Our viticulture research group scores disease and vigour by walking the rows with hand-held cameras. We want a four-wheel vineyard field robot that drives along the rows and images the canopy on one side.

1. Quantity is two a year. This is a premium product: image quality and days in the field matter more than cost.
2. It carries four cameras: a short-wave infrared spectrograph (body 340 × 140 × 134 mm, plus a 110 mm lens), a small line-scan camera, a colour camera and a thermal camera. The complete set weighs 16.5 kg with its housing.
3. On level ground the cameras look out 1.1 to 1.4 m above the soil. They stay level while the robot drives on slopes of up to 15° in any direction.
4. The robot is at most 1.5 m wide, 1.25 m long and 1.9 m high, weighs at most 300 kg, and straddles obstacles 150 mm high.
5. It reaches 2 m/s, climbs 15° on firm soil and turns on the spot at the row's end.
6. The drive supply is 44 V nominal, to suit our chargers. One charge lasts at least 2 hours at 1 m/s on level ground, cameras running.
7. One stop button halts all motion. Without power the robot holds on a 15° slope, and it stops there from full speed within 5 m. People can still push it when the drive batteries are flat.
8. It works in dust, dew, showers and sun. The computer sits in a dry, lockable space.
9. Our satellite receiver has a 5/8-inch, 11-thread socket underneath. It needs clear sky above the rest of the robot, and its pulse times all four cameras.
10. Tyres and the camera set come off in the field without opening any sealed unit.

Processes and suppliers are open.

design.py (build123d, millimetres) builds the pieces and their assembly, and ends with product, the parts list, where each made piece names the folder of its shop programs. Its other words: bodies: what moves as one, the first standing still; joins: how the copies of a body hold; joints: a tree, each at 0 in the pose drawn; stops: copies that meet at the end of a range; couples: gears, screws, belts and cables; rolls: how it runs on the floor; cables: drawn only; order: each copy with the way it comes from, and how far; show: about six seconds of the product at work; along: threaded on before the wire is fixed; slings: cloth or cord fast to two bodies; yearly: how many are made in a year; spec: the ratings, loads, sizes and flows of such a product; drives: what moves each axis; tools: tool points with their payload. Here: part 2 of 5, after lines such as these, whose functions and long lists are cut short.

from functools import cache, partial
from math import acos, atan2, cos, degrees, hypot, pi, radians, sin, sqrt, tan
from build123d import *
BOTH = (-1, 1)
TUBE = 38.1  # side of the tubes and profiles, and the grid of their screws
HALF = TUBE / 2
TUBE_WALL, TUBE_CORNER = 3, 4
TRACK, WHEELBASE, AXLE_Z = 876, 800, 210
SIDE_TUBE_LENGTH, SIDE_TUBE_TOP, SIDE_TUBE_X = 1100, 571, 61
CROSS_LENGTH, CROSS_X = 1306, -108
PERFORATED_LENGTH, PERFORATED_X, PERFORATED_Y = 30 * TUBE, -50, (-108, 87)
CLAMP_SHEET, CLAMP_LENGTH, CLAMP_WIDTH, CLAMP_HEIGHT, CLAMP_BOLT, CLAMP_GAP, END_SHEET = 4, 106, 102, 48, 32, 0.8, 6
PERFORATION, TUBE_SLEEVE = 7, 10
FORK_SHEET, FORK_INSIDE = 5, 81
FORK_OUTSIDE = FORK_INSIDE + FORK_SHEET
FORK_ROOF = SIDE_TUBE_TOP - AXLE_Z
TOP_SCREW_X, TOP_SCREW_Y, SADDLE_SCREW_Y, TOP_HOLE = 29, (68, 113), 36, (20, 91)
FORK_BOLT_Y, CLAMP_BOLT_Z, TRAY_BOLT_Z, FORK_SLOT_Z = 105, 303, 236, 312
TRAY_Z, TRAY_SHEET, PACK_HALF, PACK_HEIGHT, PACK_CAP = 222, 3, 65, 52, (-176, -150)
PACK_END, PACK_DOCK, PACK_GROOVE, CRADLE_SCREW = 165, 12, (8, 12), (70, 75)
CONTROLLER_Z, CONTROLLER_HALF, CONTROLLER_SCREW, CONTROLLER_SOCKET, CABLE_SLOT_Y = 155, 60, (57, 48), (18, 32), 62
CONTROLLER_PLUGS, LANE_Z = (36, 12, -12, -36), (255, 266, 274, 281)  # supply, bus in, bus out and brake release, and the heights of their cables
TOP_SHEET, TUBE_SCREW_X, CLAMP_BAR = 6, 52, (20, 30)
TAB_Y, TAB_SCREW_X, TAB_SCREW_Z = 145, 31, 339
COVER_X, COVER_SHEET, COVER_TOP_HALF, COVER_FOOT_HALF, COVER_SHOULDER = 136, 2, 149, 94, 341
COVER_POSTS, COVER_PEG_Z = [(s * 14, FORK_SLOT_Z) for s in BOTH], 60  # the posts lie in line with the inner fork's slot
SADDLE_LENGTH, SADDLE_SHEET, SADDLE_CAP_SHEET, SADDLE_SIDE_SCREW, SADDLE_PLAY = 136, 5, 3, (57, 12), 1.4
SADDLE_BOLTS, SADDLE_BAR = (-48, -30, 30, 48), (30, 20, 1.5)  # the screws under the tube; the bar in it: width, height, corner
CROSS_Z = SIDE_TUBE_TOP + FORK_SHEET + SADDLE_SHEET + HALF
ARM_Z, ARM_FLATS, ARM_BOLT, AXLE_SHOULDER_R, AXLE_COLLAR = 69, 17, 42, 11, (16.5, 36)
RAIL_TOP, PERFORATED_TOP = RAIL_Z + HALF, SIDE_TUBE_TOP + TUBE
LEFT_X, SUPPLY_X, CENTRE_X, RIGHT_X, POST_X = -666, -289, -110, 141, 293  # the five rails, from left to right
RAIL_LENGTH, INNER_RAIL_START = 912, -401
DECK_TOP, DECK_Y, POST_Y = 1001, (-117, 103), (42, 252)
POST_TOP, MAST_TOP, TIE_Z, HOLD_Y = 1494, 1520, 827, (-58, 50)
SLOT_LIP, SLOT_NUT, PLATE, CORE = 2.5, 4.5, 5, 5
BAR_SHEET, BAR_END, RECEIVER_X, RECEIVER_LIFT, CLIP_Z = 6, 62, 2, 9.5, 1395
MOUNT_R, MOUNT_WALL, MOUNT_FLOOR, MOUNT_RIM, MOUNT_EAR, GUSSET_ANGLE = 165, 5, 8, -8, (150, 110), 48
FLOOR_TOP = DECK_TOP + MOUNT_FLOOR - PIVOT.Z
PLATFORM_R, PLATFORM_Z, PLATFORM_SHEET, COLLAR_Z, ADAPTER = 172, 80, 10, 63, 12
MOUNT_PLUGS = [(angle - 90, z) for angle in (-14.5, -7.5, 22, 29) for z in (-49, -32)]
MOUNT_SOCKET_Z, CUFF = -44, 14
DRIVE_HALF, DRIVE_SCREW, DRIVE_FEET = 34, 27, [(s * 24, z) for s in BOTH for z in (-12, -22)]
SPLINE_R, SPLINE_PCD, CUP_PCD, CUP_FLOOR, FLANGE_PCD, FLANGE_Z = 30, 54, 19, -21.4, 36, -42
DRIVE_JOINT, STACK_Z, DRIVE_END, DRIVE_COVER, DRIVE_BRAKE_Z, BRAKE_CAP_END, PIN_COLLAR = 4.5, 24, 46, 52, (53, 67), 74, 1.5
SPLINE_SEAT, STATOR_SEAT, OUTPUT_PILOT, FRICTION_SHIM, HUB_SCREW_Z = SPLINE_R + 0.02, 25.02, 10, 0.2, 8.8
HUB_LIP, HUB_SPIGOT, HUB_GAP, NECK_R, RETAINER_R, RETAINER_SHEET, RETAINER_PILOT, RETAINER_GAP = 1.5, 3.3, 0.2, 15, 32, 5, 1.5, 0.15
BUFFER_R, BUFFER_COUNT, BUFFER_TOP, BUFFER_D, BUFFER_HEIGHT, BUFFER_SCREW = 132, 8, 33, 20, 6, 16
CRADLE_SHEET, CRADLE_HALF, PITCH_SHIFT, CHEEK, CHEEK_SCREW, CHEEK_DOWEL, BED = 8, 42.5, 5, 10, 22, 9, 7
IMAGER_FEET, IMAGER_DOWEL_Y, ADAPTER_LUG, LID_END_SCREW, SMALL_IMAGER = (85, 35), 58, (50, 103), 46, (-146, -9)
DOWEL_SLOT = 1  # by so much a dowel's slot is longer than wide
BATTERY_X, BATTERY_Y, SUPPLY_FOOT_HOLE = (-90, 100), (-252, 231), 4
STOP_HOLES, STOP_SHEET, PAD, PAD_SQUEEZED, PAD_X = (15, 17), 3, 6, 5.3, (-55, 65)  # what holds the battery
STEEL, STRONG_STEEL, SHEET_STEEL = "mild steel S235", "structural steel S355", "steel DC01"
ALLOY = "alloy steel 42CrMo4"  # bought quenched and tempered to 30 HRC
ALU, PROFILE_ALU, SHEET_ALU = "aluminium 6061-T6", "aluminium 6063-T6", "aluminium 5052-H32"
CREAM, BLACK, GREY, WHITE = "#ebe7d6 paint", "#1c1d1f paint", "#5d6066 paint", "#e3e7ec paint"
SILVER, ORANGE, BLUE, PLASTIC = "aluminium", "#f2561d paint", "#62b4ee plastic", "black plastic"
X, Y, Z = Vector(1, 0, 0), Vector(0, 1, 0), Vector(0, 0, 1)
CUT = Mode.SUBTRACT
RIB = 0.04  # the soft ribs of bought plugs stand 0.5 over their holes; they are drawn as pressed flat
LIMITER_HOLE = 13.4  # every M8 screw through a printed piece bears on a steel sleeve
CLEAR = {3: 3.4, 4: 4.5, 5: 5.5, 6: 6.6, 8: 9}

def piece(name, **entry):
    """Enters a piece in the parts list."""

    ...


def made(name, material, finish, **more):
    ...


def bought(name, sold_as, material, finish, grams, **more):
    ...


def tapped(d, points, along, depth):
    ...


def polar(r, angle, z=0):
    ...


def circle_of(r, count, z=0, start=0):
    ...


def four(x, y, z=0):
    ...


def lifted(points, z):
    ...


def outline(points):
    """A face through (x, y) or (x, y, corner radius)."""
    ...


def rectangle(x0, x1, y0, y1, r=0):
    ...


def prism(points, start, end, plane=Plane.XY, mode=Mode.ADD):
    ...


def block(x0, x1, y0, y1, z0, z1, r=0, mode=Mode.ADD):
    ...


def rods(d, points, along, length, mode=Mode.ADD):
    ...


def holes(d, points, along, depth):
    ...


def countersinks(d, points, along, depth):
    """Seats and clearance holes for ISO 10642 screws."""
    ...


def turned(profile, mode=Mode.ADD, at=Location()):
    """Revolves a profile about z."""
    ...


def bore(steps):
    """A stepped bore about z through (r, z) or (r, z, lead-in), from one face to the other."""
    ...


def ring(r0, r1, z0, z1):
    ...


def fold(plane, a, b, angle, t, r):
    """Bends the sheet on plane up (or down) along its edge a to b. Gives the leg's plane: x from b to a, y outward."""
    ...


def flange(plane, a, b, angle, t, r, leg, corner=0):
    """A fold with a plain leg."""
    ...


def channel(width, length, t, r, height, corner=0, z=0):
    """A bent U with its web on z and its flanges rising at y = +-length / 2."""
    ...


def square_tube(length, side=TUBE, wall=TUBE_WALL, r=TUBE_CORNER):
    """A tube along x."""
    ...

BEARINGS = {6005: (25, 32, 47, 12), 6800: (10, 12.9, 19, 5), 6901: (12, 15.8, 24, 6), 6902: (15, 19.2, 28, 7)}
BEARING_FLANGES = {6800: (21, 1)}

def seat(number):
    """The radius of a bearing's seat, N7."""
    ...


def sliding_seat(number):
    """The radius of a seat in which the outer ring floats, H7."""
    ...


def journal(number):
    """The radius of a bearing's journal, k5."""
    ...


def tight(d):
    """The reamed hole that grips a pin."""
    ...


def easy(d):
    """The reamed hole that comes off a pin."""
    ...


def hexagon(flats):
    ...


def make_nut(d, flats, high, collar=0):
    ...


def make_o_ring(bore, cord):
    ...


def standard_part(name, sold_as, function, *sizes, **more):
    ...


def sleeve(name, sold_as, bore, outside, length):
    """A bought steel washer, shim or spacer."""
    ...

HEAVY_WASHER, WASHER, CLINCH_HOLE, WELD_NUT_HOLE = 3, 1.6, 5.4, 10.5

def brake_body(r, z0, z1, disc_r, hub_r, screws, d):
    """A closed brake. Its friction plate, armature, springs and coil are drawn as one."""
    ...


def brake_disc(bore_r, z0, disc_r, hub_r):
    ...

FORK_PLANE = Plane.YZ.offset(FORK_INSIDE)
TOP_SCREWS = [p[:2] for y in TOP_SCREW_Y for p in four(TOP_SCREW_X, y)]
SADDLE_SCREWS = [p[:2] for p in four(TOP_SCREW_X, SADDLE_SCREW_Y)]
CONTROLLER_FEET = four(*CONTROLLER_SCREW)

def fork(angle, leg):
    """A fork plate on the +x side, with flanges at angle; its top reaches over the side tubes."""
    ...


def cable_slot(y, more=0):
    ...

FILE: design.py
@made("Outer fork", STEEL, CREAM)
def make_outer_fork():
    with BuildPart() as part:
        fork(90, 20)  # its flanges and holes lie under the cover
        holes(CLEAR[6], [(FORK_INSIDE, y, z) for y, z in COVER_POSTS], X, FORK_SHEET)
        holes(12, [(FORK_INSIDE, 0, COVER_PEG_Z)], X, FORK_SHEET)
        holes(CLEAR[8], [(FORK_INSIDE, s * ARM_BOLT, 0) for s in BOTH], X, FORK_SHEET)
        holes(5, [(FORK_INSIDE, y, CONTROLLER_Z + z) for y, z, _ in CONTROLLER_FEET], X, FORK_SHEET)
        for s in BOTH:
            prism(cable_slot(s * CABLE_SLOT_Y), 0, FORK_SHEET, FORK_PLANE, CUT)
    return part.part


@bought("Slot grommet", "rubber edging for a 5 mm panel, closed to a ring for a 56 x 38 opening", "rubber CR", "black rubber", 4)
def make_slot_grommet():
    wall = 1.5
    with BuildPart() as part:
        prism(cable_slot(0, 2), -wall, FORK_SHEET + wall, FORK_PLANE)
        prism(cable_slot(0, 3), 0, FORK_SHEET, FORK_PLANE, CUT)
        prism(cable_slot(0), 0, FORK_SHEET, FORK_PLANE)
        prism(cable_slot(0, -wall), -wall, FORK_SHEET + wall, FORK_PLANE, CUT)
    return part.part


@made("Top plate", STEEL, CREAM)
def make_top_plate():
    with BuildPart() as part:
        channel(2 * (SIDE_TUBE_X - HALF) - 1, 2 * TAB_Y, TOP_SHEET, TOP_SHEET, 34, 8)
        holes(6, [(x, y, 0) for x, y in TOP_SCREWS + SADDLE_SCREWS], Z, TOP_SHEET)
        holes(6, four(*TOP_HOLE), Z, TOP_SHEET)  # for accessories, stopped by set screws
        for s in BOTH:
            holes(5, [(k * TAB_SCREW_X, s * TAB_Y, FORK_ROOF - TAB_SCREW_Z - 5) for k in BOTH], -Y * s, TOP_SHEET)  # for accessories, stopped by short screws
    return part.part


TUBE_FOOT = FORK_ROOF - TUBE
BAR_FOOT = TUBE_FOOT - 1 - CLAMP_BAR[1]


@made("Clamp bar", ALU, CREAM)
def make_clamp_bar():  # its set screws press the side tubes up against the forks
    width, height = CLAMP_BAR
    with BuildPart() as part:
        block(-FORK_INSIDE, FORK_INSIDE, -width / 2, width / 2, -height / 2, height / 2)
        for s in BOTH:
            holes(8, [(s * FORK_INSIDE, 0, CLAMP_BOLT_Z - BAR_FOOT - height / 2)], -X * s, 19)
            holes(8, [(s * TUBE_SCREW_X, 0, -height / 2)], Z, height)
    return part.part


PACK_Z = TRAY_Z + TRAY_SHEET
CRADLE_SCREWS, PACK_SCREW_AT = four(*CRADLE_SCREW), Vector(0, PACK_END, PACK_HEIGHT / 2)


@made("Pack keeper", STEEL, CREAM)
def make_pack_keeper():  # the fin under the top plate's outer end; it keeps the pack's free end down
    y0, y1, foot, top = FORK_BOLT_Y + 12, TAB_Y - TOP_SHEET - 0.5, PACK_Z + PACK_HEIGHT + 2, FORK_ROOF - TOP_SHEET
    with BuildPart() as part:
        prism([(y0, foot, 2), (y1 - 12, foot, 2), (y1, foot + 12, 2), (y1, top - 7), (y1 - 7, top), (y0, top)], -TOP_SHEET / 2, TOP_SHEET / 2, Plane.YZ)
    return part.part


@made("Pack tray", STEEL, CREAM)
def make_pack_tray():
    with BuildPart() as part:
        channel(2 * FORK_BOLT_Y + 26, 2 * FORK_INSIDE, TRAY_SHEET, TRAY_SHEET, 24.5, 6)
        for s in BOTH:
            holes(WELD_NUT_HOLE, [(k * FORK_BOLT_Y, s * FORK_INSIDE, TRAY_BOLT_Z - TRAY_Z) for k in BOTH], -Y * s, TRAY_SHEET)  # for the collars of DIN 929 nuts
        holes(CLEAR[4], four(*CRADLE_SCREW[::-1]), Z, TRAY_SHEET)
    return part.part


def pack_contacts(play, mode):
    block(24 - play, 48 + play, PACK_END - 10 - play, PACK_END, 20 - play, 32 + play, mode=mode)


@bought("Traction pack", "slide-in lithium-ion pack 44 V 15 Ah with protection, thermistor, on-off button and a socket for discharge and charging", "aluminium", BLACK, 5400,
        threads=tapped(6, [PACK_SCREW_AT], -Y, 10))
def make_traction_pack():
    (front, back), corners = PACK_CAP, [(x, PACK_CAP[0], PACK_HEIGHT / 2 + 1 + z) for x, z, _ in four(67, 23)]
    with BuildPart() as part:
        block(-PACK_HALF, PACK_HALF, back, PACK_END, 0, PACK_HEIGHT)
        for s in BOTH:
            for x in (38, 46, 54):
                block(s * x - 1.5, s * x + 1.5, back + 15, PACK_END, PACK_HEIGHT - 1, PACK_HEIGHT, mode=CUT)
            block(*sorted((s * (PACK_HALF - 3), s * PACK_HALF)), back + 30, PACK_END, *PACK_GROOVE, mode=CUT)
        prism(rectangle(-71, 71, 1, PACK_HEIGHT + 1, 5), -back, -front, Plane.XZ)
        prism(rectangle(-61, 61, 8, 44, 5), -front - 1.5, -front, Plane.XZ, CUT)
        holes(11, corners, Y, 20)  # the end cap's screws in their scallops
        rods(5.5, [Vector(p) + Y * 17 for p in corners], Y, 3)
        pack_contacts(0.3, CUT)
        holes(6, [PACK_SCREW_AT], -Y, 10)
    return part.part


OUTLET_X, OUTLET_Z = (-40, 74), LANE_Z[0] - PACK_Z


@bought("Pack cradle", "cradle for the slide-in pack, with blind-mate contacts and two outputs with a 30 A fuse each", "PA6-GF30", PLASTIC, 190, threads=tapped(4, CRADLE_SCREWS, Z, 9))
def make_pack_cradle():
    inside, (low, high) = PACK_HALF + 0.3, PACK_GROOVE
    with BuildPart() as part:
        block(1 - FORK_INSIDE, FORK_INSIDE - 1, PACK_END, PACK_END + PACK_DOCK, 0, 36)
        for s in BOTH:
            prism([(s * x, y) for x, y in ((inside + 3, -90), (75, -90), (75, 88), (inside + 4, 88), (inside + 4, PACK_END), (inside, PACK_END), (inside, -82))], 0, 16)
            prism([(s * x, y) for x, y in ((inside, -80), (inside, PACK_END), (inside - 3, PACK_END), (inside - 3, -70))], low + 0.3, high - 0.3)
            rods(10, [(s * OUTLET_X[1], PACK_END, OUTLET_Z)], -Y, 12)
        rods(14, [(OUTLET_X[0], PACK_END + PACK_DOCK, OUTLET_Z - 4)], Y, 12)
        pack_contacts(0, Mode.ADD)
        holes(CLEAR[6], [PACK_SCREW_AT], Y, PACK_DOCK)
        holes(4, CRADLE_SCREWS, Z, 9)
    return part.part


@bought("Pack screw", "knurled thumb screw M6 x 20, with collar, head 24 x 15", "steel", "zinc steel", 30, threads=[{"male": True, "d": 6, "pitch": 1, "from": [0, 0, 0], "to": [0, 0, -20]}])
def make_pack_screw():  # draws the pack onto its contacts
    with BuildPart() as part:
        turned([(0, -20), (3, -20, 0.5), (3, 0), (6, 0), (6, 10), (12, 10, 0.5), (12, 15, 0.5), (0, 15)])
    return part.part


@bought("Wheel controller", "sealed brushless motor controller 48 V 20 A, 40 A peak in the phases, CAN, Hall inputs, enable loop, 24 V brake output, brake release input", "aluminium", BLACK, 750)
def make_wheel_controller():  # under the fork cover
    h, (high, apart) = CONTROLLER_HALF, CONTROLLER_SOCKET
    with BuildPart() as part:
        block(-66, 66, -h, h, 0, 3, 5)
        block(-48, 48, -h, h, 3, 34, 4)
        for k in range(-4, 5):
            block(k * 10 - 2.5, k * 10 + 2.5, -h, h, 30, 34, mode=CUT)
        rods(13, [(x, h, high) for x in CONTROLLER_PLUGS], Y, 12)
        rods(13, [(apart, -h, high)], -Y, 26)  # the motor's keyed plug, which passes through the axle's nut and washer
        holes(CLEAR[5], CONTROLLER_FEET, Z, 3)
    return part.part


@made("Fork cover", SHEET_STEEL, CREAM)
def make_fork_cover():  # open reliefs at the corners
    t, r, foot = COVER_SHEET, 4, -20
    face = Plane.YZ.offset(COVER_X - t)
    depth = COVER_X - t - r - FORK_OUTSIDE - 0.5
    with BuildPart() as part:
        prism([(-COVER_FOOT_HALF, foot), (-82, foot), (-52, 24, 10), (52, 24, 10), (82, foot), (COVER_FOOT_HALF, foot),
               (COVER_TOP_HALF, COVER_SHOULDER - 3), (COVER_TOP_HALF, COVER_SHOULDER), (-COVER_TOP_HALF, COVER_SHOULDER), (-COVER_TOP_HALF, COVER_SHOULDER - 3)], 0, t, face)
        length = hypot(COVER_TOP_HALF - COVER_FOOT_HALF, COVER_SHOULDER - 3 - foot)
        for s in BOTH:
            side = fold(face, *[(s * COVER_FOOT_HALF, foot), (s * COVER_TOP_HALF, COVER_SHOULDER - 3)][::s], -90, t, r)
            leg = [(0, 0), (length, 0), (length, depth, 8), (-26, depth), (-26, 18), (-8, 1), (0, 1)]
            prism([(p[0] if s > 0 else length - p[0], *p[1:]) for p in leg], 0, t, side)
        slope = flange(face, (COVER_TOP_HALF, COVER_SHOULDER), (-COVER_TOP_HALF, COVER_SHOULDER), -45, t, r, 25)
        flange(slope, (2 * COVER_TOP_HALF, 25), (0, 25), -45, t, r, depth - 25 * cos(radians(45)))
    return part.part


COVER_POST_LENGTH, POST_D, POST_THREAD = COVER_X - COVER_SHEET - FORK_OUTSIDE, 12, 16


@made("Cover post", STEEL, CREAM)
def make_cover_post():
    with BuildPart() as part:
        rods(POST_D, [(0, 0, 0)], Z, COVER_POST_LENGTH)
        holes(6, [(0, 0, 0)], Z, POST_THREAD)
    return part.part


GROMMET_LIP = 2
PEG_PROFILE = [(0, -12), (4.15, -12, 1.5), (4.15, GROMMET_LIP), (POST_D / 2, GROMMET_LIP), (POST_D / 2, COVER_POST_LENGTH), (0, COVER_POST_LENGTH)]


@made("Cover peg", STEEL, CREAM)
def make_cover_peg():
    with BuildPart() as part:
        turned(PEG_PROFILE)
    return part.part


@bought("Cover grommet", "rubber grommet for a 12 mm hole, 12 x 8, 5 mm panel", "rubber CR", "black rubber", 1.2)
def make_cover_grommet():
    with BuildPart() as part:
        turned([(4, GROMMET_LIP), (8.5, GROMMET_LIP), (8.5, 0), (6.05, 0), (6.05, -FORK_SHEET), (6.8, -FORK_SHEET), (5.5, -FORK_SHEET - GROMMET_LIP), (4, -FORK_SHEET - GROMMET_LIP)])
    return part.part


SADDLE_CAP_HALF, SADDLE_CAP_HEIGHT = HALF + SADDLE_PLAY / 2 + SADDLE_CAP_SHEET, TUBE + SADDLE_PLAY + SADDLE_CAP_SHEET
SADDLE_BAR_Y = SADDLE_BAR[0] / 2 + TUBE_WALL - HALF


@made("Saddle base", STEEL, BLACK)
def make_saddle_base():
    x, y = SADDLE_LENGTH / 2, SADDLE_CAP_HALF + SADDLE_PLAY / 2
    with BuildPart() as part:
        half = [(x, y, 3), (42, y, 3), (42, 50, 10), (-42, 50, 10), (-42, y, 3), (-x, y, 3)]
        prism(half + [(-p[0], -p[1], p[2]) for p in half], 0, SADDLE_SHEET)
        countersinks(6, [(x, y, SADDLE_SHEET) for x, y in SADDLE_SCREWS], -Z, SADDLE_SHEET)
        countersinks(6, [(x, 0, 0) for x in SADDLE_BOLTS], Z, SADDLE_SHEET)
    return part.part


@made("Saddle cap", STEEL, BLACK)
def make_saddle_cap():  # it stiffens the base; the small screws draw the tube against one of its walls
    x, z = SADDLE_SIDE_SCREW
    with BuildPart() as part:
        channel(SADDLE_LENGTH, 2 * SADDLE_CAP_HALF, SADDLE_CAP_SHEET, SADDLE_CAP_SHEET, SADDLE_CAP_HEIGHT, 5)
        holes(CLEAR[5], [(s * x, SADDLE_CAP_HALF, SADDLE_CAP_HEIGHT - z) for s in BOTH], -Y, SADDLE_CAP_SHEET)
    return part.part


@made("Saddle bar", ALU, SILVER)
def make_saddle_bar():
    """It lies in a corner inside the cross tube. Four M6 screws of 7.5 kN clamp the tube's floor between it and the saddle's base. The joint starts to open
    at 680 N m, where uneven ground and a side load ask 240; it slips at 175 N m about the upright, where a skid turn asks 125."""
    (width, height, corner), (x, z) = SADDLE_BAR, SADDLE_SIDE_SCREW
    with BuildPart() as part:
        prism(rectangle(-width / 2, width / 2, -height / 2, height / 2, corner), -SADDLE_LENGTH / 2, SADDLE_LENGTH / 2, Plane.YZ)
        holes(6, [(at, -SADDLE_BAR_Y, -height / 2) for at in SADDLE_BOLTS], Z, height)
        holes(5, [(s * x, -width / 2, z - TUBE_WALL - height / 2) for s in BOTH], Y, 14)
    return part.part


# ---- Base frame
@made("Side tube", STEEL, GREY)
def make_side_tube():
    with BuildPart() as part:
        square_tube(SIDE_TUBE_LENGTH)
    return part.part


stop_sleeve = sleeve("Stop sleeve", "steel spacer for M6", 6.4, TUBE_SLEEVE, TUBE - 0.1)  # sleeves keep the bolts from crushing the tubes
foot_sleeve = sleeve("Foot sleeve", "steel spacer for M6", 6.4, TUBE_SLEEVE, round(RAIL_TOP - SIDE_TUBE_TOP - 0.1, 1))


@made("Cross tube", STEEL, GREY)
def make_cross_tube():
    with BuildPart() as part:
        square_tube(CROSS_LENGTH)
        for middle in (s * TRACK / 2 - CROSS_X for s in BOTH):  # under the saddles
            holes(CLEAR[6], [(middle + x, 0, -HALF) for x in SADDLE_BOLTS], Z, TUBE_WALL)
            holes(CLEAR[6], [(middle + k * SADDLE_SIDE_SCREW[0], -HALF, SADDLE_SIDE_SCREW[1] - HALF) for k in BOTH], Y, TUBE)
        holes(CLEAR[5], [(CROSS_LENGTH / 2 - HALF, 0, -HALF)], Z, TUBE)
    return part.part


def perforation(k):
    """The place of the perforated tubes' k-th hole along x."""
    return PERFORATED_X - PERFORATED_LENGTH / 2 + HALF + k * TUBE


@made("Perforated tube", PROFILE_ALU, SILVER)
def make_perforated_tube():
    with BuildPart() as part:
        square_tube(PERFORATED_LENGTH)
        holes(PERFORATION, [(perforation(k) - PERFORATED_X, -HALF, 0) for k in range(30)], Y, TUBE)
        holes(PERFORATION, [(perforation(k) - PERFORATED_X, 0, -HALF) for k in range(0, 30, 2)], Z, TUBE)
        holes(TUBE_SLEEVE + 0.2, [(perforation(SUPPLY_FOOT_HOLE) - PERFORATED_X, 0, -HALF)], Z, TUBE)
        holes(TUBE_SLEEVE + 0.2, [(perforation(k) - PERFORATED_X, -HALF, 0) for k in STOP_HOLES], Y, TUBE)
    return part.part


@bought("Tube plug", "tube end plug 38.1 x 38.1 x 3", "LDPE", PLASTIC, 9)
def make_tube_plug():
    inside = HALF - TUBE_WALL + RIB
    with BuildPart() as part:
        block(-HALF, HALF, -HALF, HALF, 0, 4, TUBE_CORNER)
        chamfer(part.edges().group_by(Axis.Z)[-1], 1.5)
        block(-inside, inside, -inside, inside, -12, 0, 2)
        block(2 - inside, inside - 2, 2 - inside, inside - 2, -12, 0, mode=CUT)
    return part.part


@made("Clamp half", STRONG_STEEL, BLACK)
def make_clamp_half():
    """Its two arches bear on a tube along y that lies on z = 0. The bolts spring two halves together across the gap, which grips with 2.4 kN."""
    with BuildPart() as part:
        channel(CLAMP_WIDTH, CLAMP_LENGTH, CLAMP_SHEET, CLAMP_SHEET, CLAMP_HEIGHT, 18, CLAMP_GAP / 2)
        prism(rectangle(-HALF - 0.3, HALF + 0.3, -5, TUBE, 1), -CLAMP_LENGTH, CLAMP_LENGTH, Plane.XZ, CUT)
        holes(CLEAR[8], four(CLAMP_BOLT, CLAMP_BOLT), Z, 2 * CLAMP_SHEET)
    return part.part


@made("Rail end bracket", STEEL, BLACK)
def make_rail_end_bracket():
    with BuildPart() as part:
        channel(CLAMP_WIDTH, CLAMP_LENGTH, END_SHEET, END_SHEET, CLAMP_HEIGHT, 18)
        holes(CLEAR[8], four(CLAMP_BOLT, CLAMP_BOLT), Z, END_SHEET)
        countersinks(6, [(0, 0, 0)], Z, END_SHEET)
    return part.part


# ---- Slotted profile and its fittings
def profile_section():
    """38.1 square with four 8.2 slots."""
    side = [(-HALF + 2, HALF), (-11.4, HALF), (-10.8, HALF - 0.5), (-10.2, HALF), (-4.1, HALF), (-4.1, HALF - SLOT_LIP), (-9.5, HALF - SLOT_LIP), (-9.5, HALF - 6.5), (-4.5, HALF - 11.5)]
    side += [(-x, y) for x, y in side[::-1]]
    return [(x * c + y * s, y * c - x * s) for c, s in ((1, 0), (0, 1), (-1, 0), (0, -1)) for x, y in side]


def slotted_profile(length, tapped_ends=(), cross_holes=()):
    with BuildPart() as part:
        prism(profile_section(), 0, length)
        holes(CORE, [(0, 0, 0)], Z, length)
        for end in tapped_ends:
            holes(6, [(0, 0, end * length)], Z * (1 - 2 * end), 20)
        for z in cross_holes:
            holes(CLEAR[6], [(-HALF, 0, z)], X, TUBE)
    return part.part


TIE_START = DECK_Y[0] + HALF
PROFILES = {  # length, tapped ends, cross holes
    "Rail": (RAIL_LENGTH,),
    "Left rail": (WHEELBASE - TUBE - 2 * END_SHEET, (0, 1)),
    "Left leg": (DECK_TOP - TUBE - CROSS_Z - HALF,),
    "Centre leg": (DECK_TOP - TUBE - RAIL_TOP,),
    "Right leg": (DECK_TOP - 3 - RAIL_TOP,),
    "Deck rail": (RIGHT_X - LEFT_X,),
    "Tie": (DECK_Y[1] - DECK_Y[0] - TUBE, (), tuple(y - TIE_START for y in HOLD_Y)),
    "Hold down rail": (RIGHT_X - CENTRE_X - TUBE, (1,)),
    "Cabinet post": (POST_TOP - RAIL_TOP,),
    "Antenna post": (MAST_TOP - RAIL_TOP,),
}


@made("Rail", PROFILE_ALU, SILVER)
def make_rail():
    return slotted_profile(*PROFILES["Rail"])


@made("Left rail", PROFILE_ALU, SILVER)
def make_left_rail():
    return slotted_profile(*PROFILES["Left rail"])


@made("Left leg", PROFILE_ALU, SILVER)
def make_left_leg():
    return slotted_profile(*PROFILES["Left leg"])


@made("Centre leg", PROFILE_ALU, SILVER)
def make_centre_leg():
    return slotted_profile(*PROFILES["Centre leg"])


@made("Right leg", PROFILE_ALU, SILVER)
def make_right_leg():
    return slotted_profile(*PROFILES["Right leg"])


@made("Deck rail", PROFILE_ALU, SILVER)
def make_deck_rail():
    return slotted_profile(*PROFILES["Deck rail"])


@made("Tie", PROFILE_ALU, SILVER)
def make_tie():
    return slotted_profile(*PROFILES["Tie"])


@made("Hold down rail", PROFILE_ALU, SILVER)
def make_hold_down_rail():
    return slotted_profile(*PROFILES["Hold down rail"])


@made("Cabinet post", PROFILE_ALU, SILVER)
def make_cabinet_post():
    return slotted_profile(*PROFILES["Cabinet post"])


@made("Antenna post", PROFILE_ALU, SILVER)
def make_antenna_post():
    return slotted_profile(*PROFILES["Antenna post"])


def make_slot_nut(count):
    with BuildPart() as part:
        block(-11, (count - 1) * TUBE + 11, -8, 8, -SLOT_NUT, 0)
        holes(8, [(k * TUBE, 0, 0) for k in range(count)], -Z, SLOT_NUT)
    return part.part


SLOT_NUTS = {1: "Slot nut", 2: "Double slot nut", 3: "Triple slot nut"}
for count, name in SLOT_NUTS.items():
    bought(name, f"slide-in T-slot nut for 38.1 profile, {count} x M8", "steel", "zinc steel", 21 * count - 10,
           threads=tapped(8, [(k * TUBE, 0, 0) for k in range(count)], -Z, SLOT_NUT))(partial(make_slot_nut, count))


@bought("Profile cap", "end cap for 38.1 slotted profile", "PA6", PLASTIC, 5)
def make_profile_cap():
    with BuildPart() as part:
        block(-HALF, HALF, -HALF, HALF, 0, 3, 3)
        rods(CORE + 2 * RIB, [(0, 0, 0)], -Z, 8)
    return part.part


@made("Tee plate", ALU, SILVER)
def make_tee_plate():
    with BuildPart() as part:
        half = [(3 * HALF, -HALF, 3), (3 * HALF, 12, 3), (15, 5 * HALF, 3)]
        prism(half + [(-x, y, r) for x, y, r in half[::-1]], 0, PLATE)
        holes(CLEAR[8], [(k * TUBE, 0, 0) for k in (-1, 0, 1)] + [(0, k * TUBE, 0) for k in (1, 2)], Z, PLATE)
    return part.part


@made("Corner plate", ALU, SILVER)
def make_corner_plate():
    with BuildPart() as part:
        prism([(-HALF, -HALF, 3), (5 * HALF, -HALF, 3), (5 * HALF, 15, 3), (15, 5 * HALF, 3), (-HALF, 5 * HALF, 3)], 0, PLATE)
        holes(CLEAR[8], [(k * TUBE, 0, 0) for k in range(3)] + [(0, k * TUBE, 0) for k in (1, 2)], Z, PLATE)
    return part.part


@made("Joining strip", ALU, SILVER)
def make_joining_strip():
    with BuildPart() as part:
        block(-HALF, 5 * HALF, -18, 18, 0, PLATE, 3)
        holes(CLEAR[8], [(k * TUBE, 0, 0) for k in range(3)], Z, PLATE)
    return part.part


ANGLE_LEG, ANGLE_WIDTH = 70, 36
ANGLE_SECTION = [(0, 0), (ANGLE_LEG, 0), (ANGLE_LEG, PLATE), (PLATE, PLATE), (PLATE, ANGLE_LEG), (0, ANGLE_LEG)]


@made("Angle bracket", PROFILE_ALU, SILVER)
def make_angle_bracket():
    with BuildPart() as part:
        prism(ANGLE_SECTION, -ANGLE_WIDTH / 2, ANGLE_WIDTH / 2)
        holes(CLEAR[8], [(k * HALF, 0, 0) for k in (1, 3)], Y, PLATE)
        holes(CLEAR[8], [(0, k * HALF, 0) for k in (1, 3)], X, PLATE)
    return part.part


BAR_HOLES = [x + s * (HALF + k * HALF) for x, s in ((SUPPLY_X, 1), (CENTRE_X, -1)) for k in (1, 3)]


@made("Antenna bar", ALU, SILVER)
def make_antenna_bar():
    with BuildPart() as part:
        block(SUPPLY_X - HALF, BAR_END, -HALF, HALF, 0, BAR_SHEET, 3)
        countersinks(6, [(x, 0, BAR_SHEET) for x in BAR_HOLES], -Z, BAR_SHEET)
        holes(16.5, [(RECEIVER_X, 0, 0)], Z, BAR_SHEET)
    return part.part


# ---- Satellite receiver; its stud is the surveyors' 5/8-11 UNC
STUD = {"d": 15.875, "pitch": 2.309}
RECEIVER = "RTK GNSS receiver with antenna and inertial unit, 12 V 3 W"


def octagon(across, z):
    h, c = across / 2, across * 0.2
    return Pos(0, 0, z) * Rot(0, 0, 20) * outline([(i * x, i * y, across / 9) for i in (1, -1) for x, y in ((h, c - h), (h, h - c), (h - c, h), (c - h, h))])


@bought("Receiver", RECEIVER, "PC", "#34373c plastic", 750, threads=[{"male": False, **STUD, "from": [0, 0, 0], "to": [0, 0, 20]}])
def make_receiver():
    with BuildPart() as part:
        loft([octagon(42, 0), octagon(62, 32), octagon(106, 60), octagon(118, 66), octagon(120, 92), octagon(118, 108)], ruled=True)
        with Locations(Rot(0, 0, 20)), PolarLocations(58, 4), Locations((0, -14, 70), (0, 14, 70)):
            Box(14, 7, 44, mode=CUT)
        keypad = Plane(polar(67.5, -25, 92), Z, polar(1, -25))
        prism(rectangle(-12, 12, -10, 10, 2), -4, 1, keypad)
        rods(3.5, [keypad.from_local_coords((-6, y, 1)) for y in (-7, -2.3, 2.3, 7)], keypad.z_dir, 0.6)
        rods(14, [(-10, -34, 24)], Z, 24)
        holes(STUD["d"], [(0, 0, 0)], Z, 20)
    return part.part


@bought("Receiver dome", RECEIVER, "PC", "#c3c6cc plastic", 200)
def make_receiver_dome():
    with BuildPart() as part:
        loft([octagon(116, 108), octagon(106, 141), octagon(94, 147)], ruled=True)
    return part.part

@bought("Receiver bolt", "hexagon bolt 5/8-11 UNC x 1 1/4", "steel", "zinc steel", 90, threads=[{"male": True, **STUD, "from": [0, 0, 0], "to": [0, 0, -32]}])
def make_receiver_bolt():
    with BuildPart() as part:
        prism(hexagon(23.8), 0, 10)
        rods(STUD["d"], [(0, 0, 0)], -Z, 32)
    return part.part


@bought("Receiver nut", "hexagon jam nut 5/8-11 UNC", "steel", "zinc steel", 22, threads=[{"male": False, **STUD, "from": [0, 0, 0], "to": [0, 0, RECEIVER_LIFT]}])
def make_receiver_nut():
    return make_nut(STUD["d"], 23.8, RECEIVER_LIFT)


@made("Cable clip", "PETG", "white plastic")
def make_cable_clip():
    with BuildPart() as part:
        block(-38, 12, -11, 11, 0, PLATE, 2)
        block(-38, -17, -5, 5, 0, 24)
        prism(rectangle(-34, -21, PLATE, 20, 3), -5, 5, Plane.XZ, CUT)
        holes(LIMITER_HOLE, [(0, 0, 0)], Z, PLATE)
    return part.part


# ---- The mount's two equal drives, along their axis with the motor toward +z
# 0.42 N m x 100 x 0.7 gives 29 N m, of which the reducer takes 24 for good and 54 at a peak. It is packed with grease.
# The spring brake holds 0.5 x 100 = 50 N m. The cameras, which are the mount's rated payload, ask 13 N m at full tilt, and 28 while the robot brakes with 0.45 g.
# A lip seal on the output, two O-rings and the rotor's sealed bearing keep the grease in.
REDUCER = "strain wave reducer, cup component set 17, 100 to 1, 24 N m"
MOUNT_MOTOR = "frameless servo motor, stator and rotor set, 50 outside, 14 stack, 26 bore, 24 V, 0.42 N m, Hall sensors"
ENCODER = "off-axis magnetic encoder kit 32 mm, 17 bit, 5 V"
SPLINE_SCREWS, CUP_SCREWS, CUP_SEAT = circle_of(SPLINE_PCD / 2, 12, start=15), circle_of(CUP_PCD / 2, 6), CUP_FLOOR - FRICTION_SHIM
FLANGE_SCREWS, FLANGE_DOWELS, ENCODER_SCREWS = circle_of(FLANGE_PCD / 2, 4, start=45), circle_of(FLANGE_PCD / 2, 2), circle_of(13, 2)
HUB_SCREW_WAYS, ROTOR_END_R, ROTOR_SHOULDER = (X, -Y), 3.99, 20
OUTPUT_BEARING, ROLLER_BORE_R, ROLLER_R, ROLLER_WIDTH = "crossed roller bearing 25 x 41 x 8, split outer ring, 3.83 kN", 12.5, 20.5, 8
ROLLER_Z = CUP_SEAT - HUB_LIP - ROLLER_WIDTH
DRIVE_NOSE, ROLLER_SEAT, RETAINER_SCREWS = ROLLER_Z + RETAINER_GAP, ROLLER_R + 0.01, circle_of(27, 8, start=22.5)  # the retainer stands off the housing, and squeezes the split ring
SEAL_R, SEAL_WIDTH, SEAL_Z, NOSE_CORD, JOINT_CORD, CORD_CORNER = 18.5, 4, 0.8, 1, 1.5, 1.37  # a corner of so many cords squeezes an O-ring by 20%
DRIVE_BRAKE, DRIVE_BRAKE_SCREWS, BRAKE_FLAT, BRAKE_SEAT_R = "slim spring-applied brake 46 x 14, 0.5 N m, bore 8 with flat, 24 V 7 W", circle_of(19, 3, start=90), 3, 24
DRIVE_BRAKE_R, DRIVE_DISC_R = 23, 15.5
ROTOR_TOP, FLOAT_Z = DRIVE_BRAKE_Z[0] + 10, DRIVE_END - 0.6
ROLLER_PITCH_R, ROLLER_TRACK, ROLLER_GAP, ROLLER_EDGE = 16.35, 2.121, 0.25, 0.4


@bought("Output bearing inner", OUTPUT_BEARING, "bearing steel", "ground steel", 21)
def make_output_bearing_inner():  # the rollers are drawn as one ridge on this ring
    p, h, c = ROLLER_PITCH_R, ROLLER_TRACK, ROLLER_WIDTH / 2
    with BuildPart() as part:
        turned([(ROLLER_BORE_R, 0, ROLLER_EDGE), (p - ROLLER_GAP, 0), (p - ROLLER_GAP, c - h), (p, c - h), (p + h, c), (p, c + h), (p - ROLLER_GAP, c + h), (p - ROLLER_GAP, 2 * c), (ROLLER_BORE_R, 2 * c, ROLLER_EDGE)])
    return part.part


@bought("Output bearing outer", OUTPUT_BEARING, "bearing steel", "ground steel", 29)
def make_output_bearing_outer():
    p, h, c = ROLLER_PITCH_R + ROLLER_GAP, ROLLER_TRACK, ROLLER_WIDTH / 2
    with BuildPart() as part:
        turned([(p, 0), (ROLLER_R, 0, ROLLER_EDGE), (ROLLER_R, 2 * c, ROLLER_EDGE), (p, 2 * c), (p, c + h), (p + h, c), (p, c - h)])
        turned(ring(ROLLER_R - ROLLER_EDGE, ROLLER_R + 1, c - 0.16, c + 0.16), CUT)
    return part.part


RETAINER_PROFILE = [(SEAL_R - 1.5, 0), (RETAINER_R - 0.03, 0, 0.5), (RETAINER_R - 0.03, RETAINER_SHEET, 0.3), (SEAL_R, RETAINER_SHEET, 0.3), (SEAL_R, SEAL_Z), (SEAL_R - 1.5, SEAL_Z)]


@made("Bearing retainer", STRONG_STEEL, "zinc steel")
def make_bearing_retainer():  # it carries the seal, and is centred by its rim
    with BuildPart() as part:
        turned(RETAINER_PROFILE)
        holes(CLEAR[3], RETAINER_SCREWS, Z, RETAINER_SHEET)
    return part.part


@bought("Output seal", "rotary shaft seal 30 x 37 x 4, single lip for grease, nbr", "rubber NBR", "black rubber", 2)
def make_output_seal():
    lip, rim = NECK_R - 0.1, SEAL_R + 0.1
    with BuildPart() as part:
        turned([(16, 0), (rim, 0), (rim, SEAL_WIDTH), (17.6, SEAL_WIDTH), (17.6, 1), (16.5, 1), (15.7, 2.8), (lip, 2.6), (lip, 1.8)])
    return part.part


nose_o_ring = standard_part("Nose O-ring", "ORING 41x1", make_o_ring, 2 * ROLLER_R, NOSE_CORD)
joint_o_ring = standard_part("Joint O-ring", "ORING 60x1.5", make_o_ring, 2 * SPLINE_R, JOINT_CORD)


@bought("Drive brake", DRIVE_BRAKE, "steel", "zinc steel", 130)
def make_drive_brake():
    with BuildPart() as part:
        brake_body(DRIVE_BRAKE_R, *DRIVE_BRAKE_Z, DRIVE_DISC_R, 7, DRIVE_BRAKE_SCREWS, 3)
        holes(6, lifted(DRIVE_BRAKE_SCREWS, DRIVE_BRAKE_Z[1]), -Z, 3)
    return part.part


@bought("Drive brake disc", DRIVE_BRAKE, "steel with friction linings", "grey steel", 13)
def make_drive_brake_disc():
    with BuildPart() as part:
        brake_disc(4.01, DRIVE_BRAKE_Z[0], DRIVE_DISC_R, 7)
        block(BRAKE_FLAT + 0.03, 5, -3, 3, DRIVE_BRAKE_Z[0] + 0.5, DRIVE_BRAKE_Z[0] + 8.5)
    return part.part


@bought("Circular spline", REDUCER, "cast iron", "grey steel", 70)
def make_circular_spline():
    with BuildPart() as part:
        turned(ring(21.7, SPLINE_R, 0, 6.5))
        holes(3.5, SPLINE_SCREWS, Z, 6.5)
    return part.part


@bought("Flexspline", REDUCER, "alloy steel", "bright steel", 35)
def make_flexspline():
    with BuildPart() as part:
        turned([(5.5, CUP_FLOOR), (13.6, CUP_FLOOR), (13.6, -19), (21.5, -19), (21.5, 6.5), (20.9, 6.5), (20.9, -18.4), (5.5, -18.4)])
        holes(3.5, lifted(CUP_SCREWS, CUP_FLOOR), Z, 3)
    return part.part


@bought("Wave generator", REDUCER, "bearing steel", "bright steel", 60, threads=[t for way in HUB_SCREW_WAYS for t in tapped(3, [way * 9.4 + Z * HUB_SCREW_Z], -way, 5.4)])
def make_wave_generator():
    with BuildPart() as part:
        turned([(4, 0), (20.7, 0), (20.7, 6.5), (9.4, 6.5), (9.4, 11.1), (4, 11.1)])
        for way in HUB_SCREW_WAYS:
            holes(3, [(0, 0, HUB_SCREW_Z)], way, 10)
    return part.part


def cup_ring(thick):
    turned(ring(5.6, 13.5, 0, thick))
    holes(CLEAR[3], CUP_SCREWS, Z, thick)


@bought("Friction shim", "diamond-coated friction shim for a size 17 flexspline", "steel", "nickel", 0.7)
def make_friction_shim():  # six screws of 4 kN at a friction of 0.65 hold 150 N m
    with BuildPart() as part:
        cup_ring(FRICTION_SHIM)
    return part.part


@made("Clamp disc", STRONG_STEEL, "zinc steel")
def make_clamp_disc():
    with BuildPart() as part:
        cup_ring(2)
    return part.part


@bought("Drive stator", MOUNT_MOTOR, "laminated steel and copper", "copper", 114)
def make_drive_stator():
    with BuildPart() as part:
        turned([(17.5, -4), (23.2, -4), (23.2, 0), (25, 0), (25, 14), (23.2, 14), (23.2, 18), (17.5, 18)])
    return part.part


@bought("Drive rotor", MOUNT_MOTOR, "steel ring with neodymium magnets", "nickel", 49)
def make_drive_rotor():
    with BuildPart() as part:
        turned(ring(13, 16.9, 0, 14))
    return part.part


@bought("Encoder ring", ENCODER, "ferrite", "grey steel", 2)
def make_encoder_ring():
    with BuildPart() as part:
        turned(ring(6, 9, 0, 3))
    return part.part


@bought("Encoder board", ENCODER, "FR4", "green", 3)
def make_encoder_board():
    with BuildPart() as part:
        turned(ring(7.5, 16.5, -1.6, 0))
        holes(CLEAR[3], ENCODER_SCREWS, -Z, 1.6)
    return part.part


def drive_block(z0, z1):
    block(-DRIVE_HALF, DRIVE_HALF, -DRIVE_HALF, DRIVE_HALF, z0, z1, 6)


@made("Gear housing", ALU, SILVER)
def make_gear_housing():
    with BuildPart() as part:
        drive_block(DRIVE_NOSE - RETAINER_PILOT, DRIVE_JOINT)
        turned(bore([(RETAINER_R, DRIVE_NOSE - RETAINER_PILOT, 0.3), (RETAINER_R, DRIVE_NOSE)]), CUT)
        shoulder = ROLLER_Z + ROLLER_WIDTH
        turned(bore([(ROLLER_SEAT, DRIVE_NOSE, CORD_CORNER * NOSE_CORD - RETAINER_GAP), (ROLLER_SEAT, shoulder), (18, shoulder), (18, -19.6), (23, -19.6), (23, 0), (SPLINE_SEAT, 0),
                     (SPLINE_SEAT, DRIVE_JOINT, CORD_CORNER * JOINT_CORD)]), CUT)
        holes(3, lifted(RETAINER_SCREWS, DRIVE_NOSE), Z, 9)
        holes(3, SPLINE_SCREWS, -Z, 7.5)
        holes(4, four(DRIVE_SCREW, DRIVE_SCREW, DRIVE_JOINT), -Z, 10)
        holes(5, [(x, -DRIVE_HALF, z) for x, z in DRIVE_FEET[::3]], Y, 14)
        holes(easy(4), [(x, -DRIVE_HALF, z) for x, z in DRIVE_FEET[1:3]], Y, 8)
    return part.part


@made("Motor housing", ALU, SILVER)
def make_motor_housing():
    with BuildPart() as part:
        drive_block(DRIVE_JOINT, DRIVE_END)
        flange_seat = ROTOR_SHOULDER - BEARING_FLANGES[6800][1]
        turned(bore([(SPLINE_SEAT, DRIVE_JOINT, 0.3), (SPLINE_SEAT, 12), (seat(6800), 12), (seat(6800), flange_seat - 0.3), (seat(6800) + 0.3, flange_seat), (23.7, flange_seat), (23.7, STACK_Z),
                     (STATOR_SEAT, STACK_Z), (STATOR_SEAT, DRIVE_END, 0.5)]), CUT)
        for way in HUB_SCREW_WAYS:
            holes(4, [way * DRIVE_HALF + Z * HUB_SCREW_Z], -way, 5)  # the key's way to the wave generator's set screws
        holes(CLEAR[4], four(DRIVE_SCREW, DRIVE_SCREW, DRIVE_JOINT), Z, 50)
        block(20, DRIVE_HALF, -4, 4, DRIVE_END - 8, DRIVE_END, mode=CUT)  # the cable's way out
    return part.part


@made("Drive cover", ALU, SILVER)
def make_drive_cover():
    with BuildPart() as part:
        drive_block(DRIVE_END, DRIVE_COVER)
        turned([(0, DRIVE_END - 1), (24.98, DRIVE_END - 1), (24.98, DRIVE_END), (BRAKE_SEAT_R, DRIVE_END), (BRAKE_SEAT_R, DRIVE_BRAKE_Z[0]), (0, DRIVE_BRAKE_Z[0])])
        turned(bore([(sliding_seat(6800), DRIVE_END - 1, 0.4), (sliding_seat(6800), FLOAT_Z + 6), (7, FLOAT_Z + 6), (7, DRIVE_BRAKE_Z[0])]), CUT)  # the bearing floats on a wave washer
        holes(CLEAR[4], four(DRIVE_SCREW, DRIVE_SCREW, DRIVE_END), Z, 6)
        holes(3, lifted(ENCODER_SCREWS + DRIVE_BRAKE_SCREWS, DRIVE_END - 1), Z, 8)
    return part.part


CAP_FLANGE, PIN_SHANK = 5, 6


@made("Brake cap", ALU, SILVER)
def make_brake_cap():  # on the pitch drive, where it carries the idler's pin
    with BuildPart() as part:
        drive_block(DRIVE_COVER, DRIVE_COVER + CAP_FLANGE)
        rods(2 * BRAKE_SEAT_R + 6, [(0, 0, DRIVE_COVER)], Z, BRAKE_CAP_END - DRIVE_COVER)
        turned(bore([(BRAKE_SEAT_R + 0.02, DRIVE_COVER, 0.3), (BRAKE_SEAT_R + 0.02, BRAKE_CAP_END - PIN_SHANK)]), CUT)
        holes(tight(OUTPUT_PILOT), [(0, 0, BRAKE_CAP_END)], -Z, PIN_SHANK)
        holes(CLEAR[4], four(DRIVE_SCREW, DRIVE_SCREW, DRIVE_COVER), Z, CAP_FLANGE)
        holes(4.5, [(DRIVE_HALF, 0, DRIVE_BRAKE_Z[1] - 4)], -X, 14)  # the brake lead's way out
    return part.part


IDLER_PIN_PROFILE = [(0, -PIN_SHANK + 0.3), (OUTPUT_PILOT / 2 + 0.005, -PIN_SHANK + 0.3, 0.4), (OUTPUT_PILOT / 2 + 0.005, 0), (9.3, 0), (9.3, PIN_COLLAR), (journal(6902), PIN_COLLAR),
                     (journal(6902), PIN_COLLAR + 7.5, 0.5), (0, PIN_COLLAR + 7.5)]


@made("Idler pin", ALLOY, "steel")
def make_idler_pin():  # its bearing takes 700 N at peak torque, of 2,250 at rest
    with BuildPart() as part:
        turned(IDLER_PIN_PROFILE)
    return part.part


ROTOR_SHAFT_PROFILE = [(0, 0.1), (ROTOR_END_R, 0.1, 0.4), (ROTOR_END_R, 11.1), (journal(6800), 11.1, 0.3), (journal(6800), ROTOR_SHOULDER), (6, ROTOR_SHOULDER), (6, 22), (14.5, 22), (14.5, STACK_Z),
                       (12.98, STACK_Z), (12.98, STACK_Z + 15, 0.5), (5.98, STACK_Z + 15), (5.98, FLOAT_Z), (journal(6800), FLOAT_Z), (journal(6800), FLOAT_Z + 5, 0.4),
                       (ROTOR_END_R, FLOAT_Z + 5), (ROTOR_END_R, ROTOR_TOP, 0.4), (0, ROTOR_TOP)]
PILOT_R = tight(OUTPUT_PILOT) / 2 - 0.02
RING_SEAT = (ROLLER_Z, ROLLER_Z + ROLLER_WIDTH)  # the bearing's inner ring, between the shaft's shoulder and the hub's lip
HUB_END = RING_SEAT[1] - HUB_SPIGOT  # it stands off the shaft's end, so that the screws clamp the ring
OUTPUT_END, OUTPUT_JOURNAL_R, NECK_Z = HUB_END - HUB_GAP, ROLLER_BORE_R - 0.005, (FLANGE_Z + 5, RING_SEAT[0] - 1.2)
HUB_DOWELS, NECK_ROOT = circle_of(9, 3, start=30), 0.8
CUP_HUB_PROFILE = [(0, HUB_END), (OUTPUT_JOURNAL_R, HUB_END, 0.4), (OUTPUT_JOURNAL_R, RING_SEAT[1]), (14.5, RING_SEAT[1]), (14.5, CUP_SEAT, 0.3), (5.48, CUP_SEAT), (5.48, CUP_FLOOR + 2.8, 0.4), (0, CUP_FLOOR + 2.8)]


def output_profile(stock=0):
    """The seal's track is ground, and led into by a cone; at 16 mm a second the steel's 30 HRC are enough. stock: what is left for grinding."""
    return [(0, FLANGE_Z - 3), (PILOT_R, FLANGE_Z - 3, 0.5), (PILOT_R, FLANGE_Z), (22, FLANGE_Z, 0.5), (22, NECK_Z[0], 0.5), (NECK_R + NECK_ROOT, NECK_Z[0]), (NECK_R + stock, NECK_Z[0] + NECK_ROOT - stock), (NECK_R + stock, NECK_Z[1] - 2 * stock),
            (NECK_R - 0.6, RING_SEAT[0]), (OUTPUT_JOURNAL_R, RING_SEAT[0]), (OUTPUT_JOURNAL_R, OUTPUT_END, 0.4), (0, OUTPUT_END)]


@made("Rotor shaft", ALLOY, "steel")
def make_rotor_shaft():
    with BuildPart() as part:
        turned(ROTOR_SHAFT_PROFILE)
        holes(3, [(0, 0, 0)], Z, 7)
        block(BRAKE_FLAT, 5, -5, 5, DRIVE_BRAKE_Z[0], ROTOR_TOP, mode=CUT)
    return part.part


@made("Output shaft", ALLOY, "steel")
def make_output_shaft():
    with BuildPart() as part:
        turned(output_profile())
        holes(3, lifted(CUP_SCREWS, OUTPUT_END), -Z, 8)
        holes(tight(4), lifted(HUB_DOWELS, OUTPUT_END), -Z, 7)
        holes(4, lifted(FLANGE_SCREWS, FLANGE_Z), Z, 5)
        holes(tight(4), lifted(FLANGE_DOWELS, FLANGE_Z), Z, 5)
    return part.part


@made("Cup hub", ALLOY, "steel")
def make_cup_hub():  # the flexspline's screws draw its lip on the bearing's inner ring; three dowels pass the torque on to the shaft, with 160 MPa at a peak
    with BuildPart() as part:
        turned(CUP_HUB_PROFILE)
        for d, points in ((CLEAR[3], CUP_SCREWS), (easy(4), HUB_DOWELS)):
            holes(d, lifted(points, HUB_END), Z, HUB_SPIGOT + HUB_LIP)
    return part.part


# ---- Stabilising mount
ROLL_ORIGIN = CRADLE_HALF - FLANGE_Z
ROLL_FEET = [(-x, ROLL_ORIGIN + z) for x, z in DRIVE_FEET]
PITCH_FEET = [(PITCH_SHIFT + z, x) for x, z in DRIVE_FEET]
IDLER_Y, BED_TOP = -CRADLE_HALF - PIN_COLLAR, FLOOR_TOP + BED
IDLER_FEET, IDLER_DOWELS = ([(s * x, IDLER_Y - CHEEK / 2) for s in BOTH] for x in (18, CHEEK_DOWEL))
CHEEK_X = (PITCH_SHIFT + FLANGE_Z - CHEEK, PITCH_SHIFT + BRAKE_CAP_END + PIN_COLLAR)
CHEEK_SCREWS, CHEEK_DOWELS = ([(x + CHEEK / 2, s * y) for x in CHEEK_X for s in BOTH] for y in (CHEEK_SCREW, CHEEK_DOWEL))
SERVO_AT, SERVO_SCREWS, GYRO_X, GYRO_SCREWS = Rot(0, 0, 225) * Pos(104, 0), [(-35, 0, 0), (35, 0, 0)], 22, [(0, -17, 0), (0, 17, 0)]
BUFFERS = circle_of(BUFFER_R, BUFFER_COUNT, start=180 / BUFFER_COUNT)
IMAGER_DOWELS = [(0, s * IMAGER_DOWEL_Y, 0) for s in BOTH]


def imager_dowel_seats(points, along, depth):
    """A hole that locates the imager's first dowel, and a slot toward it, in which the second only clocks."""
    holes(easy(6), points[:1], along, depth)
    with BuildSketch(Plane(Vector(points[1]), Y, along), mode=Mode.PRIVATE) as slot:
        SlotCenterToCenter(DOWEL_SLOT, easy(6))
    extrude(slot.sketch, depth, dir=along, mode=CUT)


@made("Mount floor", SHEET_ALU, "#e4e4de paint")
def make_mount_floor():
    x, y = MOUNT_EAR
    with BuildPart() as part:
        rods(2 * MOUNT_R, [(0, 0, 0)], Z, MOUNT_FLOOR)
        for s in BOTH:
            block(-x - 14, x + 14, s * y - 15, s * y + 15, 0, MOUNT_FLOOR, 6)
            for k in BOTH:
                block(*sorted((k * 100, k * (x + 4))), *sorted((s * y, s * (y + 34))), 0, MOUNT_FLOOR, 6)
        holes(CLEAR[8], four(x, y), Z, MOUNT_FLOOR)
        countersinks(5, ROLL_FEET[::3] + IDLER_FEET, Z, MOUNT_FLOOR)
        countersinks(6, BUFFERS, Z, MOUNT_FLOOR)
        holes(4, [(SERVO_AT * Pos(p)).position for p in SERVO_SCREWS], Z, MOUNT_FLOOR)
    return part.part


@made("Ear gusset", SHEET_ALU, "#e4e4de paint")
def make_ear_gusset():
    with BuildPart() as part:
        prism([(MOUNT_R, FLOOR_TOP), (MOUNT_R + 20, FLOOR_TOP), (MOUNT_R + 20, FLOOR_TOP + 5), (MOUNT_R + 5, FLOOR_TOP + 34), (MOUNT_R, FLOOR_TOP + 34)], -MOUNT_WALL / 2, MOUNT_WALL / 2, Plane.XZ)
    return part.part


BUFFER_POST_LENGTH = BUFFER_TOP - BUFFER_HEIGHT - FLOOR_TOP


@made("Buffer post", ALU, SILVER)
def make_buffer_post():  # the platform meets one buffer at 20.5 degrees, or two at 22.3, with 420 N at peak torque
    with BuildPart() as part:
        rods(BUFFER_D, [(0, 0, 0)], Z, BUFFER_POST_LENGTH)
        holes(6, [(0, 0, 0)], Z, BUFFER_SCREW - 3)
    return part.part


@piece("Buffer", bought=f"FOOT {BUFFER_D}x{BUFFER_HEIGHT}")
def make_buffer():
    with BuildPart() as part:
        turned([(0, -BUFFER_HEIGHT), (0.42 * BUFFER_D, -BUFFER_HEIGHT), (BUFFER_D / 2, 0), (0, 0)])
    return part.part


@made("Mount wall", SHEET_ALU, "#e4e4de paint")
def make_mount_wall():
    with BuildPart() as part:
        turned(ring(MOUNT_R - MOUNT_WALL, MOUNT_R, FLOOR_TOP, MOUNT_RIM))
        for angle, z, d in [(*p, 9) for p in MOUNT_PLUGS] + [(180, MOUNT_SOCKET_Z, 16.5)]:
            holes(d, [polar(MOUNT_R - 10, angle, z)], Vector(polar(1, angle)), 12)
    return part.part


@bought("Hole plug", "snap-in plug for a 9 mm hole in a 5 mm wall, 17 mm head", "silicone", "white plastic", 1)
def make_hole_plug():
    with BuildPart() as part:
        turned([(0, -9), (4, -9), (5.2, -MOUNT_WALL - 0.2), (4.5, -MOUNT_WALL - 0.2), (4.5, 0), (8.5, 0), (8.5, 4, 1), (0, 4)])
    return part.part


def panel_thread(d, z0, z1, male=True):
    return [{"male": male, "d": d, "pitch": 1.5, "from": [0, 0, z0], "to": [0, 0, z1]}]


@bought("Mount connector", "circular connector M16, 8 pins 10 A, with plug and backshell", "aluminium", BLACK, 120, threads=panel_thread(16, 0, -14))
def make_mount_connector():
    with BuildPart() as part:
        turned([(0, -14), (8, -14), (8, 0), (14, 0), (14, 22, 2), (11, 22), (11, 30), (15, 30, 2), (15, 48, 2), (12, 48), (12, 80), (14, 80), (14, 100, 3), (0, 100)])
    return part.part


PANEL_NUTS = {16: (19, 2.8, 2.7), 20: (24, 3, 4.7), 25: (30, 3.5, 8.6)}  # flats, height, grams
for d, (flats, high, grams) in PANEL_NUTS.items():
    bought(f"Panel nut M{d}", f"lock nut M{d} x 1.5", "brass", "nickel", grams, threads=panel_thread(d, 0, high, False))(partial(make_nut, d, flats, high))


@made("Roll stand", ALU, SILVER)
def make_roll_stand():  # one bed for the drive and its idler, milled and reamed in one set-up
    with BuildPart() as part:
        block(-DRIVE_HALF, DRIVE_HALF, IDLER_Y - CHEEK - 2, ROLL_ORIGIN + DRIVE_JOINT, FLOOR_TOP, BED_TOP, 4)
        block(-DRIVE_HALF, DRIVE_HALF, ROLL_ORIGIN + ROLLER_Z + 1, ROLL_ORIGIN + DRIVE_JOINT, FLOOR_TOP, -DRIVE_HALF, 4)
        holes(CLEAR[5], [(x, y, FLOOR_TOP) for x, y in ROLL_FEET[::3] + IDLER_FEET], Z, 30)
        holes(tight(4), [(x, y, -DRIVE_HALF) for x, y in ROLL_FEET[1:3]], -Z, 8)
        holes(tight(4), [(x, y, FLOOR_TOP) for x, y in IDLER_DOWELS], Z, BED)
    return part.part


def idler_seat():
    """From z = 0. The outer ring slides in it, with 1 mm of room behind: the output bearing alone locates the axis lengthwise."""
    r, depth = sliding_seat(6902), BEARINGS[6902][3] + 1
    turned(bore([(r, 0, 0.4), (r, depth), (r - 1.5, depth), (r - 1.5, CHEEK)]), CUT)


@made("Idler stand", ALU, SILVER)
def make_idler_stand():
    with BuildPart() as part:
        prism([(-27, BED_TOP), (27, BED_TOP), (27, BED_TOP + 20), (20, 21, 14), (-20, 21, 14), (-27, BED_TOP + 20)], 0, CHEEK)
        idler_seat()
        holes(5, [(x, BED_TOP, CHEEK / 2) for x, _ in IDLER_FEET], Y, 13)
        holes(easy(4), [(x, BED_TOP, CHEEK / 2) for x, _ in IDLER_DOWELS], Y, 8)
    return part.part


@made("Cradle", ALU, SILVER)
def make_cradle():
    inside, under = CRADLE_HALF - CRADLE_SHEET, -DRIVE_HALF - CRADLE_SHEET
    with BuildPart() as part:
        block(-27, 27, -CRADLE_HALF, CRADLE_HALF, under, 21)
        block(-27, 27, -inside, inside, -DRIVE_HALF, 21, mode=CUT)
        holes(tight(OUTPUT_PILOT), [(0, -CRADLE_HALF, 0)], Y, 2 * CRADLE_HALF)  # for the drive's pilot and the idler's pin, in line
        holes(easy(4), [(x, inside, z) for x, z, _ in FLANGE_DOWELS], Y, CRADLE_SHEET)
        for x, z, _ in FLANGE_SCREWS:
            holes(CLEAR[4], [(x, inside, z)], Y, CRADLE_SHEET)
            holes(8, [(x, -inside, z)], -Y, CRADLE_SHEET)  # the driver's way
        holes(CLEAR[5], [(x, y, under) for x, y in PITCH_FEET[::3]], Z, CRADLE_SHEET)
        holes(tight(4), [(x, y, under) for x, y in PITCH_FEET[1:3]], Z, CRADLE_SHEET)
        block(-27, 27, inside, inside + 3, -18, 21, mode=CUT)  # room for the screws' heads
    return part.part


def cheek():
    prism([(-24, -24, 20), (24, -24, 20), (32, PLATFORM_Z), (-32, PLATFORM_Z)], 0, CHEEK)
    holes(5, [(s * CHEEK_SCREW, PLATFORM_Z, CHEEK / 2) for s in BOTH], -Y, 14)
    holes(easy(4), [(s * CHEEK_DOWEL, PLATFORM_Z, CHEEK / 2) for s in BOTH], -Y, 8)


@made("Driven cheek", ALU, SILVER)
def make_driven_cheek():
    with BuildPart() as part:
        cheek()
        holes(tight(OUTPUT_PILOT), [(0, 0, 0)], Z, CHEEK)
        holes(easy(4), FLANGE_DOWELS, Z, CHEEK)
        holes(CLEAR[4], FLANGE_SCREWS, Z, CHEEK)
    return part.part


@made("Idler cheek", ALU, SILVER)
def make_idler_cheek():
    with BuildPart() as part:
        cheek()
        idler_seat()
    return part.part


@made("Platform", SHEET_ALU, SILVER)
def make_platform():
    with BuildPart() as part:
        rods(2 * PLATFORM_R, [(0, 0, 0)], Z, PLATFORM_SHEET)
        countersinks(5, [(x, y, PLATFORM_SHEET) for x, y in CHEEK_SCREWS], -Z, PLATFORM_SHEET)
        holes(tight(4), CHEEK_DOWELS, Z, PLATFORM_SHEET)
        holes(6, four(*ADAPTER_LUG), Z, PLATFORM_SHEET)
        imager_dowel_seats(IMAGER_DOWELS, Z, PLATFORM_SHEET)
        block(-DRIVE_HALF - 2, DRIVE_HALF + 2, 92, 138, 0, 6, 9, CUT)  # clears the roll drive's end up to 23 degrees
        holes(4, [Vector(p) + X * GYRO_X for p in GYRO_SCREWS], Z, PLATFORM_SHEET)
    return part.part


@made("Platform collar", SHEET_ALU, SILVER)
def make_platform_collar():
    with BuildPart() as part:
        turned(ring(MOUNT_R - MOUNT_WALL, MOUNT_R, COLLAR_Z, PLATFORM_Z))
    return part.part


BELLOWS = "round bellows 330 x 100 with cuffs, three folds, CR-coated fabric"


@bought("Bellows", BELLOWS, "fabric", "black rubber", 320)
def make_bellows():  # its wall is 139 long, and the tilt takes 127 of that
    folds = [(179, 8), (157, 18.5), (179, 29), (157, 39.5), (179, 50)]
    outside = [(MOUNT_R + 1.5, MOUNT_RIM - CUFF), (MOUNT_R + 1.5, MOUNT_RIM + 5), *folds, (MOUNT_R + 1.5, COLLAR_Z - 4), (MOUNT_R + 1.5, COLLAR_Z + 0.5)]
    inside = [(r - (1.5 if r == MOUNT_R + 1.5 else 2.5), z) for r, z in outside]
    with BuildPart() as part:
        turned(outside + inside[::-1])
    return part.part


@bought("Bellows cuff", BELLOWS, "rubber CR", "black rubber", 30)
def make_bellows_cuff():
    with BuildPart() as part:
        turned(ring(MOUNT_R - 0.1, MOUNT_R + 1.5, COLLAR_Z + 0.5, COLLAR_Z + CUFF))
    return part.part
